We need a three-phase rectifier module for our motor drives: 400 V mains in, DC out at 175 A continuous. At the moment our customers wire up separate diodes, which takes too much room and too much assembly time. Plan on 50,000 a year, at no more than €16 each to make. A version with up to six gate pins may follow, and I'd like to reuse the casing tool for it.

It bolts to the drive's heat sink with two M6 screws on 80 mm centres, with 12 mm washers. The busbars already exist, so the terminals are fixed: five M6 screws, all seating 30 mm above the sink. Three phases sit at the back, 26 mm apart. Plus is front left and minus front right, 25 mm apart. The rows are 27 mm apart, and both are centred between the mounting screws. Screws can reach 10 mm below the terminal face and are tightened to 5 N m. Keep the module within 105 x 60 mm on the sink and under 300 g. The ratings must be readable from the front once it's wired.

Each diode must block 1600 V. The module has to survive a 1500 A surge for 10 ms and hold 3000 V RMS from circuit to sink. I want 10 mm or more over the surface between terminals, and from terminals to the sink. The cabinet is dry and can start at -40 °C; the sink keeps our mounting face at 100 °C or below at full load, and the diodes must stay under 150 °C. Cables are clipped close by, so allow 25 N of lift at a terminal, but 80 N sideways while someone is wiring. The casing has to be UL 94 V-0.

The designer's answer:

**What the current and heat demand**

1. Six diodes form a full bridge. Its mean output is 1.35 x 400 = 540 V. Each diode conducts a third of the time: 175/3 = 58 A mean and 175/√3 = 101 A RMS. I allow 80 W a diode, so with the conductors about 490 W must leave through the mounting face.

2. The mounting face is earthed and the circuit is live, so the heat must cross an insulator. I use bare 11 x 11 mm chips on copper-clad ceramic, soldered to a metal base. Alumina 0.63 mm thick costs 0.63/(0.024 x 121) = 0.22 K/W under one chip before any spreading. Aluminium nitride would save about 0.19 K/W, or 15 K, but costs several times more. I estimate 0.31 K/W from chip to case, so a chip runs at 100 + 80 x 0.31 = 125 °C. Alumina is enough, and the cost target decides it.

**Three small substrates on a bowed base**

3. Each phase gets its own 20 x 46 mm substrate, all three alike. One large tile would also fit, but the corners of its solder would lie 37 mm from the middle instead of 24 mm. Copper and clad ceramic differ by about 9 ppm/K, so an 80 K cycle shears the small joint by 24 x 80 x 9e-6 = 0.017 mm, 9% of its 0.2 mm thickness. The large one would see 13%.

4. The base is 3 mm copper, 94 x 51.6 mm, and weighs about 116 g. A 5 mm base would add 78 g and take the 270 g module past 300 g. Soldering pulls the base hollow, by an estimated 0.2 mm between the screws. It is therefore coined convex to R 3200, which gives 40²/(2 x 3200) = 0.25 mm over that length. One ear has a 6.5 mm hole. The other has a slot open to the end, for sink holes that are slightly too far apart.

**Carrying 175 A without wide tracks**

5. I want about 8 mm² of copper for the DC current; 20 mm of such a bar loses 1.3 W. Etched in 0.3 mm foil, that is a track 27 mm wide, and plus and minus together would take 53 mm of a 60 mm module before any chip is placed. So each DC terminal is a 1 mm copper strap with its own 8 mm wide bus bar and a foot on every substrate. The minus bar passes 2 mm above the plus bar.

6. Each DC foot is only 4 mm wide, because it stands in the lane beside the chips. It carries one diode's current. A 1500 A half-sine for 10 ms is 11,250 A²s, which warms 4 mm² of copper by about 4 K.

7. One clip serves all six diodes: 8 mm wide, 0.5 mm thick, arching 1.2 mm above the chip's rim. Both kinds of neighbouring pad start 7 mm from the chip's middle, so the same shape fits both.

**Terminals that keep clamp load off the plastic**

8. A 5 N m screw pulls with about 5/(0.2 x 0.006) = 4.2 kN. With a threaded insert moulded flush, hot plastic could end up carrying that. Instead, a loose M6 nut sits in a hexagon pocket under the strap's tab. It rises against the tab and clamps metal to metal. The pocket stops it turning, and a closed well gives the screw 12 mm below the terminal face.

9. The tab stands upright until the housing is on and the nut is in, then folds over. That lets the housing and the nuts go on from above. Shoulders 15 mm wide catch under ledges in the housing, so a cable's lift goes into the housing instead of the solder.

10. Strap thickness is a compromise. At 25 N of lift, the 12 mm phase fold sees 25 x 8.5/2 = 106 MPa. The DC folds have two 1.7 mm windows that make folding easier; they leave 8.6 mm and 148 MPa. A 2 mm strap would cut these stresses to a quarter, but it would be eight times stiffer against its solder joints when the case expands. I stay at 1 mm and put a level run between leg and foot to flex.

**Keeping voltage in and gel where it belongs**

11. Soft silicone gel fills the lowest 12 mm above the base and covers the upper bus bar by 2 mm. It swells by about 12 x 0.001 x 105 = 1.3 mm, so its surface stays free, with air above. A hard fill would load the chips and clips.

12. Grooves 3 mm deep part the terminals. The nearest tabs are 13 mm apart in a straight line, and over 16 mm along the surface.

13. Two corner blocks hold three gate-pin pockets each. Here the middle pockets go right through, one for the gel's nozzle and one for the escaping air.

**How each piece is made at 50,000 a year**

- Base: pierced and blanked from copper strip, coined, drilled and countersunk, tumbled, nickel plated. It needs rounded corners and a sound web beside the hole.
- Straps: progressive die, nickel plated. Bend radii are 1.2 mm on 1 mm stock.
- Clips: progressive die, left bare for soldering.
- Housing: V-0 PBT with 30% glass, injection moulded in a two-plate tool. All features draw along one axis, so the tool needs no slides.
- Label: white polyester, cut on a steel-rule die.
- Bought: substrates etched and tested, diode chips, solder preforms with spacer mesh, ISO 4032 M6 nuts, silicone adhesive and gel.

**Order of assembly**

1. Solder two chips and two clips to each substrate with high-melting solder, under vacuum. Probe each diode.
2. In a jig pinned in the base's peg holes, stack preforms, substrates, phase straps, plus strap and then minus strap. Reflow with tin-silver solder and wash.
3. Lay the adhesive and lower the housing. Funnels under the slots catch tabs that lean by up to 1.5 mm.
4. Hot-stake four pegs into the base's countersinks, 0.4 mm inside the cooling face. Cure.
5. Pour the gel, degas and cure.
6. Drop in five nuts and fold the tabs.
7. Test electrically, check the bow and stick on the label.

**Check against the brief**

- Footprint: met, 94 x 54 mm within 105 x 60 mm.
- Mass: met, 270 g against 300 g.
- Mounting: met, 80 mm centres, with 14 mm notches for the washers.
- Terminal pattern and 30 mm height: met as drawn; the scatter after folding is to be measured.
- Screw reach: met, 12 mm for the 10 mm asked.
- 5 N m: to be tested. Six nut corners share it. The pocket's flat walls push back with an arm of only about 2.7 mm, so each corner takes 5/(6 x 0.0027) = about 310 N.
- 540 V at 175 A: the voltage is met, 1.35 x 400 = 540 V. The current isn't shown yet: the chips' 125 °C is an estimate, and the heating of the straps and their feet has to be worked out.
- 1600 V blocking: chips are bought to that rating; each is probed.
- Surge: the copper is fine, as its narrowest section, 5 x 0.3 mm in the minus pad, warms by about 4 x (4/1.5)² = 28 K; the chips are to be tested.
- 3000 V isolation: to be tested, on 0.63 mm of alumina with 1 mm bare margins.
- Surface distance: met outside with lugs no wider than the tabs, over 16 mm between terminals and over 20 mm down the outside to the sink. Inside, above the gel, the shoulders of the two DC straps are 10 mm apart straight through the air. The shortest way over a surface there is 13 mm, across the gel between the straps' legs, so the 10 mm asked is met inside too.
- Diodes under 150 °C: 125 °C estimated, to be tested.
- Cold start at -40 °C: to be tested by cycling.
- 25 N lift: to be tested, at 30 N for margin. These stresses rely on the copper hardening as it folds. I expect a fold to give way from about 50 N, so heavy cables must be supported.
- 80 N sideways: to be tested. The plus strap alone should just bear 100 N. With the screw tight, the nut meets its pocket after 0.15 mm and shares the load.
- V-0 casing: met by the grade.
- Ratings: met for place, with a 40.5 x 17.5 mm label on the front wall. Its print isn't in the model yet and must be drawn at a readable size.
- Gate pins: met for space, with six pockets; the tool needs changed core pins to open the blind ones.
- €16: not costed; the pieces and the assembly have to be priced before release. Alumina, three like substrates, one clip shape, stamped straps and a tool without slides serve it.

Weak spots: the DC feet have half the section of their bars. The base may stay slightly hollow across its width after soldering, which would hinder the heat's way to the sink. This stays open until the coining radius is trimmed on first samples and the hollow is gone. The case is not hermetic, so it belongs in the dry cabinet.

design.py (build123d, millimetres) builds the pieces and their assembly, and ends with product, the parts list, where each made piece names the folder of its shop programs. Its other words: joins: how the copies of a body hold; order: each copy with the way it comes from, and how far; stands: false if it is held, hung or bolted down; mounted: what a wall, door or bench holds; set: formed after fitting; part_of: the larger machine; in_place: wound, tied or threaded where it sits; yearly: how many are made in a year; spec: the ratings, loads, sizes and flows of such a product.

FILE: design.py
"""Three-phase bridge rectifier module, 1600 V, 175 A, with five M6 screw terminals.

It gives 540 V from a 400 V supply and sheds about 490 W through its baseplate. Heat sink, fuses,
guards over the terminals and the earth (through the mounting screws) belong to the drive.
"""
from collections import namedtuple
from math import pi, radians, tan

from build123d import *


# Baseplate
base_l, base_w, base_t = 94, 51.6, 3  # drawn without its bow, as it lies when screwed to the heat sink
side_l, ear_w, base_r, slot_r = 71.5, 18, 1.5, 0.8
mount_pitch, mount_d = 80, 6.5  # clearance for two M6 screws into the heat sink
crown_r = 3200  # coined bow, convex to the heat sink: 0.25 between the screws, 0.04 to 0.1 after soldering
peg_hole_d, countersink_d = 2.4, 4.8

# Terminals
phase_pitch, dc_pitch, row_pitch = 26, 25, 27
tab_w, tab_tip, tab_r = 12, 7.3, 2
eye_w, eye_l = 6.6, 8  # M6 clearance, oblong to take up the error of the fold
leg_y = 8.5  # from the screw to the middle of the leg
window_w, window_pitch, window_r = 1.7, 5, 0.5
strap_t, strap_r = 1, 1.2
shoulder_l, shoulder_h, corner_r = 15, 8, 0.5  # shoulders pass a cable's lift to the housing
phase_foot_w, foot_shift = 8, 2  # the outer feet are set inward, well inside their pads
dc_foot_w, bus_w, bus_gap = 4, 8, 1  # each DC strap has a bus bar with a foot on every substrate
low_run_z, high_run_z = 5, 8  # level runs, which flex between leg and foot
phase_toe_y, phase_knee_y = 7.5, 0.5  # from the screw toward the leg
plus_toe_y, plus_knee_y = 3, -5
minus_toe_y, minus_knee_y = -16, -9
nut_af, nut_h, thread_d = 10, 5.2, 6  # ISO 4032 M6

# Housing
case_l, case_w, case_h, case_r = 72, 54, 26, 1
wall_draft, edge_r = 1, 0.5
wall, side_wall, web, pin_wall, root_r = 2, 2.3, 1.4, 0.9, 0.5
notch_d = 14  # room for an M6 socket-head screw and its 12 mm washer
skirt_l, skirt_h = 69.5, 2.6
skirt_t, land, bead_h = 1, 0.6, 0.5  # the rim's land and its rebate for the adhesive
peg_x, peg_y, peg_d, post_d = 34.6, 8, 2, 3  # four pegs on posts, hot-staked in the baseplate
key_y = 14  # one peg is set apart, so that the bowed baseplate fits one way up only
point_d, point_h = 0.8, 1  # of a peg as moulded
head_sink = 0.4  # the staked heads stay this far inside the cooling face
groove_w, groove_h, groove_r, groove_draft = 3.2, 3, 0.8, 4
block_groove_x = 21.7
pin_x, pin_y, pin_pitch = 29, -15, 5.8
pin_pocket_l, pin_pocket_w = 6.2, 3.2
pin_pocket_h = 6
barrier_w, barrier_h, barrier_draft = 1.6, 0.7, 15
slot_l, slot_w = tab_w + 0.6, strap_t + 0.6
guide_t, guide_pitch, guide_flare = 1.2, 7, 1.2  # ribs that form a funnel under each strap slot
ledge_w, channel_l = 2, shoulder_l + 1  # ledges over the straps' shoulders, and room for these in the end walls
pocket_af, pocket_h, relief_d = 10.3, 5.6, 1
well_d, well_h = 7, 11  # takes the tip of the terminal screw
seat_draft = 0.6

# Label
label_l, label_h, label_t, label_r, label_z = 40.5, 17.5, 0.1, 2, 11.5

# Circuit: one substrate a phase, each with two diodes. Solder layers above the substrates have no thickness
tile_l, tile_w, tile_t, tile_pitch = 20, 46, 0.63, 20.5
solder_t = 0.2  # under the substrates
foil_t, foil_r, foil_margin, foil_gap = 0.3, 0.5, 1, 1
chip_a, chip_t, chip_margin = 11, 0.3, 0.5
upper_y, lower_y = -11.5, 7.5
clip_w, clip_t, clip_r, tip_r = 8, 0.5, 0.6, 1
clip_head, clip_rise, clip_span, clip_l = 7, 1.2, 1.7, 15.5
gel_h = 12  # covers both bus bars, and swells freely into the air above it

# Worked out
backing_z = base_t + solder_t
tile_z = backing_z + foil_t
track_z = tile_z + tile_t
circuit_z = track_z + foil_t
top_z = base_t + case_h
roof_z = case_h - wall
copper_l, copper_w = tile_l - 2 * foil_margin, tile_w - 2 * foil_margin
columns = [-tile_pitch, 0, tile_pitch]
seat = chip_a / 2 + chip_margin  # from a chip's middle to the edge of its copper
chip_x = copper_l / 2 - seat
plus_edge_y, minus_edge_y = upper_y + seat, lower_y + seat - foil_gap
minus_l, minus_w = copper_l - 2 * seat - foil_gap, minus_edge_y - plus_edge_y - foil_gap
lane_x = (minus_l - copper_l) / 2  # the lane beside the chips, where the DC feet stand
tab_z = top_z - circuit_z
ledge_h = groove_h + web - wall  # the shoulders' ledges end level with the backs of the grooves
shoulder_z = tab_z - wall - ledge_h
fold_r, fold_z = strap_r + strap_t / 2, tab_z - strap_r
fold_l = pi / 2 * fold_r
upright_eye_z = fold_z + fold_l + leg_y - fold_r
countersink_h = (countersink_d - peg_hole_d) / 2
mounts = [(-mount_pitch / 2, 0), (mount_pitch / 2, 0)]
pegs = [(-peg_x, peg_y), (peg_x, peg_y), (peg_x, -peg_y), (-peg_x, -key_y)]
phase_terminals = [Pos(i * phase_pitch, row_pitch / 2) for i in (-1, 0, 1)]
dc_terminals = [Pos(i * dc_pitch / 2, -row_pitch / 2) * Rot(Z=180) for i in (-1, 1)]
terminals = phase_terminals + dc_terminals
pin_blocks = [(-pin_x, pin_y), (pin_x, pin_y)]

# Outlines as corners (x, y, radius)
base_half = [(base_l / 2, ear_w / 2, base_r), (side_l / 2, base_w / 2, base_r)]
base_back = base_half + [(-x, y, r) for x, y, r in reversed(base_half)]
base_outline = base_back + [(x, -y, r) for x, y, r in reversed(base_back)]
pad_outline = [(x, y, foil_r) for x, y in [
    (chip_x - seat, plus_edge_y + foil_gap), (copper_l / 2, plus_edge_y + foil_gap),
    (copper_l / 2, copper_w / 2), (-copper_l / 2, copper_w / 2),
    (-copper_l / 2, minus_edge_y + foil_gap), (chip_x - seat, minus_edge_y + foil_gap)]]

# Straps about their screws' axes: where the feet stand, and where the level run lies
Strap = namedtuple("Strap", "feet foot_w toe_y knee_y run_z run_w windows")
phase_strap = Strap([foot_shift], phase_foot_w, phase_toe_y, phase_knee_y, low_run_z, 2 * strap_t, False)
right_strap = phase_strap._replace(feet=[-foot_shift])
plus_strap = Strap([-dc_pitch / 2 - x - lane_x for x in columns], dc_foot_w, plus_toe_y, plus_knee_y, low_run_z, bus_w, True)
minus_strap = Strap([dc_pitch / 2 - x - lane_x for x in columns], dc_foot_w, minus_toe_y, minus_knee_y, high_run_z, bus_w, True)

# Middle line (y, z) of a clip, from the middle of its chip
clip_heel, clip_top = clip_head - clip_w / 2, chip_t + clip_rise + clip_t / 2
clip_path = [(-clip_w / 2, chip_t + clip_t / 2), (clip_heel, chip_t + clip_t / 2),
             (clip_heel + clip_rise, clip_top), (clip_heel + clip_rise + clip_span, clip_top),
             (clip_heel + 2 * clip_rise + clip_span + chip_t, clip_t / 2), (clip_l - clip_w / 2, clip_t / 2)]

# Places in the product
on_tracks = Pos(Z=circuit_z)
solder_places, backing_places, tile_places, track_places = (
    [Pos(x, 0, z) for x in columns] for z in (base_t, backing_z, tile_z, track_z))
upper_places = [on_tracks * Pos(x + chip_x, upper_y) for x in columns]
lower_places = [on_tracks * Pos(x + chip_x, lower_y) * Rot(Z=90) for x in columns]
chip_places = upper_places + lower_places
strap_places = [on_tracks * place for place in terminals]
label_place = Pos(0, -case_w / 2, base_t) * Rot(X=90 - wall_draft) * Pos(0, label_z)


def rounded_outline(corners):
    """A polygon whose corners have a radius each."""
    with BuildSketch() as outline:
        with BuildLine():
            FilletPolyline([c[:2] for c in corners], radius=[c[2] for c in corners], close=True)
        make_face()
    return outline.sketch


def bent_strip(path, width, thickness, radius):
    """A strip bent along a middle line in the YZ plane."""
    with BuildPart() as strip:
        with BuildLine(Plane.YZ) as middle:
            FilletPolyline(path, radius=radius + thickness / 2)
        with BuildSketch(Plane(middle.line @ 0, x_dir=(1, 0, 0), z_dir=middle.line % 0)):
            Rectangle(width, thickness)
        sweep()
    return strip.part


def flat_piece(length, width, thickness, radius, at=(0, 0)):
    with BuildPart() as piece:
        with BuildSketch(), Locations(at):
            RectangleRounded(length, width, radius)
        extrude(amount=thickness)
    return piece.part


def make_baseplate():
    with BuildPart() as plate:
        with BuildSketch() as plan:
            add(rounded_outline(base_outline))
            with Locations(mounts[0]):
                Circle(mount_d / 2, mode=Mode.SUBTRACT)
            with Locations((base_l / 2, 0)):
                SlotCenterToCenter(base_l - mount_pitch, mount_d, mode=Mode.SUBTRACT)
            fillet(plan.vertices().group_by(Axis.X)[-1].sort_by(Axis.Y)[1:3], slot_r)
        extrude(amount=base_t)
        with Locations(pegs), Locations(Rot(X=180)):
            CounterSinkHole(peg_hole_d / 2, countersink_d / 2, counter_sink_angle=90)
    return plate.part


def make_base_solder():
    return flat_piece(copper_l, copper_w, solder_t, foil_r)


def make_backing_foil():
    return flat_piece(copper_l, copper_w, foil_t, foil_r)


def make_ceramic_tile():
    with BuildPart() as tile:
        Box(tile_l, tile_w, tile_t, align=(Align.CENTER, Align.CENTER, Align.MIN))
    return tile.part


def make_plus_track():
    """Carries the upper diode and a foot of the plus strap."""
    return flat_piece(copper_l, plus_edge_y + copper_w / 2, foil_t, foil_r, at=(0, (plus_edge_y - copper_w / 2) / 2))


def make_minus_pad():
    """Joins the lower diode's clip to a foot of the minus strap."""
    return flat_piece(minus_l, minus_w, foil_t, foil_r, at=(lane_x, minus_edge_y - minus_w / 2))


def make_phase_pad():
    """Carries the lower diode, the upper diode's clip and the phase strap."""
    with BuildPart() as pad:
        extrude(rounded_outline(pad_outline), amount=foil_t)
    return pad.part


def make_diode_chip():
    """Cathode below, anode on top."""
    with BuildPart() as chip:
        Box(chip_a, chip_a, chip_t, align=(Align.CENTER, Align.CENTER, Align.MIN))
    return chip.part


def make_anode_clip():
    """Arches from an anode over the chip's rim to the next pad."""
    with BuildPart() as clip:
        add(bent_strip(clip_path, clip_w, clip_t, clip_r))
        fillet(clip.edges().filter_by(Axis.Z), tip_r)
    return clip.part


def strap_path(kind, folded):
    """Middle line (y, z) of a strap: foot, riser, level run, leg and tab."""
    tab = [(leg_y, tab_z + strap_t / 2), (-tab_tip, tab_z + strap_t / 2)] if folded else [(leg_y, upright_eye_z + tab_tip)]
    return [(kind.toe_y, strap_t / 2), (kind.knee_y, strap_t / 2), (kind.knee_y, kind.run_z), (leg_y, kind.run_z), *tab]


def strap_bus(kind):
    """Corners x0, y0, x1, y1 of the level plate that joins a strap's feet to its leg."""
    y = kind.knee_y + fold_r + bus_gap
    return (min(-tab_w / 2, min(kind.feet) - kind.foot_w / 2), y, max(tab_w / 2, max(kind.feet) + kind.foot_w / 2), y + kind.run_w)


def make_strap(kind, folded=True):
    """A terminal strap about its screw's axis. Its tab stands upright until the housing and nut are in."""
    tab = Plane.XY.offset(tab_z + strap_t / 2) if folded else Plane.XZ.shift_origin((0, 0, upright_eye_z)).offset(-leg_y)
    path, (x0, y0, x1, y1) = strap_path(kind, folded), strap_bus(kind)
    with BuildPart() as strap:
        # Level run and feet.
        with BuildSketch(Plane.XY.offset(kind.run_z)) as run:
            with Locations((x0, y0)):
                Rectangle(x1 - x0, y1 - y0, align=Align.MIN)
            with Locations([(x, y0) for x in kind.feet]):
                Rectangle(kind.foot_w, 2 * bus_gap)
            with Locations((0, y1)):
                Rectangle(tab_w, 2 * bus_gap)
            fillet(run.vertices().filter_by_position(Axis.Y, y0 - corner_r, y1 + corner_r), corner_r)
        extrude(amount=strap_t / 2, both=True)
        foot = bent_strip([*path[:3], (y0, kind.run_z)], kind.foot_w, strap_t, strap_r)
        with Locations([(x, 0) for x in kind.feet]):
            add(foot)
        fillet(strap.edges().filter_by(Axis.Z).group_by(Axis.Z)[0], corner_r)

        # Leg, tab and shoulders.
        add(bent_strip([(y1, kind.run_z), *path[3:]], tab_w, strap_t, strap_r))
        tip = strap.edges().filter_by(Axis.Z if folded else Axis.Y).group_by(Axis.Z)[-1]
        fillet(tip, tab_r)
        with Locations((0, leg_y, shoulder_z - shoulder_h / 2)):
            Box(shoulder_l, strap_t, shoulder_h)
        fillet(strap.edges(Select.LAST).filter_by(Axis.Y), corner_r)
        with BuildSketch(tab):
            SlotOverall(eye_l, eye_w, rotation=90)
        extrude(amount=strap_t, both=True, mode=Mode.SUBTRACT)
        if kind.windows:
            with BuildSketch(Plane.XZ.offset(fold_r - leg_y)):
                with Locations((0, fold_z)), GridLocations(window_pitch, 0, 2, 1):
                    RectangleRounded(window_w, fold_l, window_r, align=(Align.CENTER, Align.MIN))
            extrude(amount=-leg_y, mode=Mode.SUBTRACT)
    return strap.part


def make_phase_strap():
    return make_strap(phase_strap)


def make_right_phase_strap():
    return make_strap(right_strap)


def make_plus_strap():
    return make_strap(plus_strap)


def make_minus_strap():
    return make_strap(minus_strap)


def make_nut():
    with BuildPart() as nut:
        with BuildSketch():
            RegularPolygon(nut_af / 2, 6, major_radius=False)
            Circle(thread_d / 2, mode=Mode.SUBTRACT)
        extrude(amount=nut_h)
        with BuildSketch(Plane.XZ):
            Polygon((0, 0), (nut_af / 2, 0), (nut_af, nut_h / 2), (nut_af / 2, nut_h), (0, nut_h), align=None)
        revolve(axis=Axis.Z, mode=Mode.INTERSECT)
    return nut.part


def plug(plan, z, depth, angle, floor_r=0):
    """A plan sunk from height z: it narrows with its draft, and its floor may have a radius."""
    bodies = []
    for face in plan.faces():
        body = Solid.extrude(Pos(Z=z) * face, (0, 0, -depth))
        body = body.draft(body.faces() - body.faces().filter_by(Plane.XY), Plane.XY.offset(z), -angle)
        bodies.append(body.fillet(floor_r, body.edges().group_by(Axis.Z)[0]) if floor_r else body)
    return Part(bodies)


def groove_plan(width):
    """One groove between the rows of terminals, two behind it and three in front."""
    with BuildSketch() as plan:
        Rectangle(base_l, width)
        with Locations((-phase_pitch / 2, 0), (phase_pitch / 2, 0)):
            Rectangle(width, case_w, align=(Align.CENTER, Align.MIN))
        with Locations((-block_groove_x, 0), (0, 0), (block_groove_x, 0)):
            Rectangle(width, case_w, align=(Align.CENTER, Align.MAX))
        fillet(plan.vertices(), case_r)
    return plan


def case_plan(end_inset=0, side_inset=0, notch_inset=0):
    """The housing's outline with a screw notch at each end, or an outline set in from it."""
    with BuildSketch() as plan:
        Rectangle(case_l - 2 * end_inset, case_w - 2 * side_inset)
        with Locations(mounts):
            Circle(notch_d / 2 + notch_inset, mode=Mode.SUBTRACT)
        fillet(plan.vertices(), case_r)
    return plan


def make_rebate():
    """Gives the adhesive a thickness, so that the housing can grow on the baseplate."""
    with BuildPart() as rebate:
        extrude(case_plan(land, skirt_t, land).sketch, amount=bead_h)
    return rebate.part


def make_room():
    """The hollow of the housing: it follows the backs of the grooves, nut pockets and pin pockets."""
    boss_h = pocket_h + web - wall
    with BuildSketch() as nut_bosses:
        with Locations(terminals):
            RegularPolygon(pocket_af / 2 + web, 6, major_radius=False, rotation=30)
        fillet(nut_bosses.vertices(), web)
    with BuildSketch() as well_bosses:
        with Locations(terminals):
            Circle(well_d / 2 + web)
    with BuildSketch() as pin_bosses:
        with Locations(pin_blocks):
            Rectangle(pin_pocket_l + 2 * wall, 2 * pin_pitch + pin_pocket_w + 2 * pin_wall)
    with BuildSketch() as posts:
        with Locations(pegs):
            Circle(post_d / 2 + roof_z * tan(radians(wall_draft)))
    with BuildSketch() as guides:
        with Locations(terminals), Locations((0, leg_y)), GridLocations(guide_pitch, 0, 2, 1):
            Rectangle(guide_t, leg_y)
    with BuildSketch() as ledges:
        with Locations(terminals), Locations((0, leg_y)), GridLocations(slot_l + web, 0, 2, 1):
            Rectangle(web, ledge_w)
    with BuildPart() as funnel:
        with BuildSketch(Plane.YZ):
            mouth = slot_w / 2 + guide_flare
            Polygon((-mouth, 0), (mouth, 0), (slot_w / 2, boss_h), (-slot_w / 2, boss_h), align=None)
        extrude(amount=tab_w / 2, both=True)
    with BuildPart() as room:
        extrude(case_plan(wall, side_wall, web).sketch, amount=roof_z, taper=wall_draft)
        add(plug(nut_bosses, roof_z, boss_h, seat_draft), mode=Mode.SUBTRACT)
        fillet(room.edges().group_by(Axis.Z)[-1], root_r)
        add(plug(well_bosses, roof_z, well_h + web - wall, wall_draft, web), mode=Mode.SUBTRACT)
        add(plug(groove_plan(groove_w + 2 * web), roof_z, ledge_h, groove_draft, groove_r), mode=Mode.SUBTRACT)
        add(plug(pin_bosses, roof_z, pin_pocket_h + web - wall, wall_draft), mode=Mode.SUBTRACT)
        add(plug(posts, roof_z, roof_z, wall_draft), mode=Mode.SUBTRACT)

        # A ledge at each end of a slot lies on the strap's shoulder; channels lead the outer shoulders up to theirs.
        add(plug(ledges, roof_z, ledge_h, wall_draft), mode=Mode.SUBTRACT)
        with BuildSketch(Plane.XY.offset(roof_z - ledge_h)):
            with Locations(phase_terminals[::2]), Locations((0, leg_y)):
                Rectangle(channel_l, ledge_w)
        extrude(amount=ledge_h - roof_z, taper=-wall_draft)

        # Two ribs under each slot are cut to a funnel, which catches an upright tab that leans by 1.5.
        add(plug(guides, roof_z, boss_h, wall_draft), mode=Mode.SUBTRACT)
        with Locations(terminals), Locations((0, leg_y, roof_z - boss_h)):
            add(funnel)
    return room.part


def make_peg(staked):
    """A peg under the rim. Its point finds the hole; staking spreads it into the countersink."""
    head_h, hanging = countersink_h - head_sink, (Align.CENTER, Align.CENTER, Align.MAX)
    head = Cone(peg_hole_d / 2 + head_h, peg_hole_d / 2, head_h, align=hanging, mode=Mode.PRIVATE)
    end = head if staked else Cone(point_d / 2, peg_d / 2, point_h, align=hanging, mode=Mode.PRIVATE)
    shank = base_t - countersink_h + (head.volume - end.volume) / (pi * peg_d**2 / 4)
    with BuildPart() as peg:
        with BuildSketch(Plane.XY.offset(bead_h)):
            Circle(peg_d / 2)
        extrude(amount=-bead_h - shank)
        add(Pos(Z=-shank) * end)
    return peg.part


def make_housing(staked=True):
    with BuildPart() as housing:
        extrude(case_plan().sketch, amount=case_h, taper=wall_draft)

        # Grooves lengthen the creepage path between the terminals.
        add(plug(groove_plan(groove_w), case_h, groove_h, groove_draft, groove_r), mode=Mode.SUBTRACT)
        fillet(housing.edges().group_by(Axis.Z)[-1], edge_r)
        add([make_room(), make_rebate()], mode=Mode.SUBTRACT)

        # Skirts lap the baseplate's long edges; the pegs locate the housing both ways.
        with BuildSketch(mode=Mode.PRIVATE) as skirts:
            with GridLocations(0, case_w - skirt_t, 1, 2):
                Rectangle(skirt_l, skirt_t)
        add(plug(skirts, 0, skirt_h, wall_draft))
        peg = make_peg(staked)
        with Locations(pegs):
            add(peg)

        # Nut pockets with relieved corners, each over a closed well.
        with BuildSketch(mode=Mode.PRIVATE) as pockets:
            with Locations(terminals):
                RegularPolygon(pocket_af / 2, 6, major_radius=False, rotation=30)
                with PolarLocations(pocket_af / 2 + relief_d / 2, 6, start_angle=30):
                    Circle(relief_d / 2)
        add(plug(pockets, case_h, pocket_h, seat_draft), mode=Mode.SUBTRACT)
        with BuildSketch(mode=Mode.PRIVATE) as wells:
            with Locations(terminals):
                Circle(well_d / 2)
        add(plug(wells, case_h, well_h, wall_draft, root_r), mode=Mode.SUBTRACT)

        # Strap slots; the tab is folded over the slot's rounded inner edge.
        with BuildSketch(Plane.XY.offset(case_h)):
            with Locations(terminals), Locations((0, leg_y)):
                Rectangle(slot_l, slot_w)
        extrude(amount=-wall, mode=Mode.SUBTRACT)
        mouths = housing.edges(Select.LAST).filter_by(Axis.X).group_by(Axis.Z)[-1]
        fillet([e for e in mouths if abs(e.center().Y) < row_pitch / 2 + leg_y], strap_r)

        # Each corner block has three empty gate pin pockets with barriers between them.
        with BuildSketch(mode=Mode.PRIVATE) as pin_pockets:
            with Locations(pin_blocks), GridLocations(0, pin_pitch, 1, 3):
                Rectangle(pin_pocket_l, pin_pocket_w)
        add(plug(pin_pockets, case_h, pin_pocket_h, wall_draft, root_r), mode=Mode.SUBTRACT)
        # The middle pockets go right through: one takes the gel's nozzle, the other lets the air out
        with BuildSketch(mode=Mode.PRIVATE) as ports:
            with Locations(pin_blocks):
                Rectangle(pin_pocket_l, pin_pocket_w)
        add(plug(ports, case_h, pin_pocket_h + web, wall_draft), mode=Mode.SUBTRACT)
        with BuildSketch(Plane.XY.offset(case_h)):
            with Locations(pin_blocks), GridLocations(0, pin_pitch, 1, 2):
                Rectangle(pin_pocket_l, barrier_w)
        extrude(amount=barrier_h, taper=barrier_draft)
    return housing.part


def make_adhesive_bead():
    with BuildPart() as bead:
        add(make_rebate())
        add(make_room(), mode=Mode.SUBTRACT)
        with Locations(pegs):
            Hole(peg_d / 2)
    return bead.part


def make_gel():
    """The cured fill between baseplate, housing and circuit."""
    with BuildPart() as gel:
        add(Pos(Z=base_t) * make_room())
        split(bisect_by=Plane.XY.offset(base_t + gel_h), keep=Keep.BOTTOM)
        for places, piece in [
            (solder_places, make_base_solder()), (backing_places, make_backing_foil()), (tile_places, make_ceramic_tile()),
            (track_places, make_plus_track()), (track_places, make_minus_pad()), (track_places, make_phase_pad()),
            (chip_places, make_diode_chip()), (chip_places, make_anode_clip()),
            (strap_places[:2], make_phase_strap()), (strap_places[2], make_right_phase_strap()),
            (strap_places[3], make_plus_strap()), (strap_places[4], make_minus_strap()),
        ]:
            with Locations(places):
                add(piece, mode=Mode.SUBTRACT)
    return gel.part


def make_label():
    return flat_piece(label_l, label_h, label_t, label_r)

if __name__ == "__main__":
    solder, backing, tile = make_base_solder(), make_backing_foil(), make_ceramic_tile()
    plus_track, minus_pad, phase_pad = make_plus_track(), make_minus_pad(), make_phase_pad()
    chip, clip, strap, nut = make_diode_chip(), make_anode_clip(), make_phase_strap(), make_nut()
    assembly = Compound(children=[
        Location() * make_baseplate(),  # Baseplate-1
        *[place * solder for place in solder_places],  # Base solder
        *[place * backing for place in backing_places],  # Backing foil
        *[place * tile for place in tile_places],  # Ceramic tile
        *[place * plus_track for place in track_places],  # Plus track
        *[place * minus_pad for place in track_places],  # Minus pad
        *[place * phase_pad for place in track_places],  # Phase pad
        *[place * chip for place in chip_places],  # Diode chip
        *[place * clip for place in chip_places],  # Anode clip
        *[place * strap for place in strap_places[:2]],  # Phase strap
        strap_places[2] * make_right_phase_strap(),  # Right phase strap-1
        strap_places[3] * make_plus_strap(),  # Plus strap-1
        strap_places[4] * make_minus_strap(),  # Minus strap-1
        Pos(Z=base_t) * make_adhesive_bead(),  # Adhesive bead-1
        Pos(Z=base_t) * make_housing(),  # Housing-1
        Location() * make_gel(),  # Potting gel-1
        *[Pos(Z=top_z - pocket_h) * place * Rot(Z=30) * nut for place in terminals],  # Nut
        label_place * make_label(),  # Label-1
    ])


def copies(name, count=3):
    return [f"{name}-{i + 1}" for i in range(count)]


def from_above(names):
    return {"put": names, "from": [0, 0, 1], "travel": 45}


def lift(strap, x, y):
    return {"on": strap, "newtons": 30, "way": [0, 0, 1], "at": [x, y, top_z + strap_t]}


solders, foils, tiles = copies("Base solder"), copies("Backing foil"), copies("Ceramic tile")
plus_tracks, minus_pads, pads = copies("Plus track"), copies("Minus pad"), copies("Phase pad")
chips, clips, nuts = copies("Diode chip", 6), copies("Anode clip", 6), copies("Nut", 5)
phase_straps = [*copies("Phase strap", 2), "Right phase strap-1"]

plating = "#c9a66b nickel"
# A substrate works sells it as one unit: whole foils bonded to the ceramic, etched, and tested for isolation.
substrate = "DCB substrate 20 x 46, alumina 0.63, copper 0.3 on both faces, etched"

product = {
    "name": "Three-phase bridge rectifier module",
    "yearly": 50000,
    "pieces": {
        "Baseplate": {"folder": "baseplate", "material": "copper", "finish": plating},
        "Base solder": {"bought": "solder preform SnAg3.5, 18 x 44 x 0.2, with spacer mesh", "material": "tin", "finish": "tin", "grams": 1.2},
        "Backing foil": {"bought": substrate, "material": "copper", "grams": 2.1},
        "Ceramic tile": {"bought": substrate, "material": "ceramic", "finish": "white ceramic", "grams": 2.2},
        "Plus track": {"bought": substrate, "material": "copper", "grams": 0.8},
        "Minus pad": {"bought": substrate, "material": "copper", "grams": 0.2},
        "Phase pad": {"bought": substrate, "material": "copper", "grams": 1},
        "Diode chip": {"bought": "rectifier diode chip 1600 V 60 A, 11 x 11, solderable on both faces", "material": "silicon", "finish": "dark grey", "grams": 0.1},
        "Anode clip": {"folder": "anode_clip", "material": "copper"},
        "Phase strap": {"folder": "phase_strap", "material": "copper", "finish": plating, "set": True},
        "Right phase strap": {"folder": "right_phase_strap", "material": "copper", "finish": plating, "set": True},
        "Plus strap": {"folder": "plus_strap", "material": "copper", "finish": plating, "set": True},
        "Minus strap": {"folder": "minus_strap", "material": "copper", "finish": plating, "set": True},
        # It also fills the gap behind the skirts, which is not drawn
        "Adhesive bead": {"bought": "heat-curing silicone adhesive", "material": "silicone", "finish": "black rubber", "grams": 0.3},
        "Housing": {"folder": "housing", "material": "PBT-GF30 V0", "finish": "black plastic", "set": True},
        # A soft gel, not a rubber; it clings to all that it wets and has no join
        "Potting gel": {"bought": "two-part silicone potting gel", "material": "silicone", "finish": "clear", "grams": 32},
        "Nut": {"bought": "ISO4032 M6"},
        "Label": {"folder": "label", "material": "PET", "finish": "white plastic"},
    },
    "joins": [
        # Cathodes, anodes and clip feet, in a vacuum reflow with high-melting solder.
        *[[chip, track, "solder"] for chip, track in zip(chips, plus_tracks + pads)],
        *[[clip, chip, "solder"] for clip, chip in zip(clips, chips)],
        *[[clip, pad, "solder"] for clip, pad in zip(clips, pads + minus_pads)],
        # Substrates and straps in a second reflow with tin-silver solder.
        *[[solder, "Baseplate-1", "solder"] for solder in solders],
        *[[foil, solder, "solder"] for foil, solder in zip(foils, solders)],
        *[[strap, pad, "solder"] for strap, pad in zip(phase_straps, pads)],
        *[["Plus strap-1", track, "solder"] for track in plus_tracks],
        *[["Minus strap-1", pad, "solder"] for pad in minus_pads],
        ["Housing-1", "Baseplate-1", "stake"],
        *[["Adhesive bead-1", side, "glue"] for side in ("Baseplate-1", "Housing-1")],
        ["Label-1", "Housing-1", "glue"],  # self-adhesive; its print is left off
    ],
    "order": [
        *[{"group": f"phase {i + 1}", "steps": [
            {"put": [foils[i], tiles[i], plus_tracks[i], minus_pads[i], pads[i]]}, from_above(chips[i::3]), from_above(clips[i::3])]}
          for i in range(3)],
        # One reflow jig, pinned in the peg holes, nests the substrates and holds each tab where its slot will be.
        {"put": ["Baseplate-1"]},
        from_above(solders),
        *[from_above([f"@phase {i + 1}"]) for i in range(3)],
        from_above([*phase_straps, "Plus strap-1"]),
        from_above(["Minus strap-1"]),
        {"put": ["Adhesive bead-1"], "in_place": "poured"},
        from_above(["Housing-1"]),  # its pegs are staked, and the adhesive is cured
        {"put": ["Potting gel-1"], "in_place": "poured"},  # cold, through a middle pin pocket; degassed, then cured
        from_above(nuts),  # the five tabs are folded after this step
        {"put": ["Label-1"], "from": [0, -1, 0], "travel": 10},
    ],
    "stands": False,
    "mounted": ["Baseplate-1"],
    "part_of": "motor drive",
    "spec": {
        "size": [base_l, case_w, top_z + strap_t],
        "grams": 270,
        "volts": 400,  # between phases
        "celsius": [-40, 125],
        "mates": [["Baseplate-1", f"holes {mount_pitch}"], *[[nut, "M6"] for nut in nuts]],
        "loads": [  # cables that lift and pull at a terminal's screw, and a screwdriver that leans on a nut
            lift("Phase strap-1", -phase_pitch, row_pitch / 2),
            lift("Plus strap-1", -dc_pitch / 2, -row_pitch / 2),
            {"on": "Plus strap-1", "newtons": 100, "way": [0, -1, 0], "at": [-dc_pitch / 2, -row_pitch / 2, top_z + strap_t]},
            {"on": "Nut-2", "newtons": 100, "way": [0, 0, -1]}],
    },
}
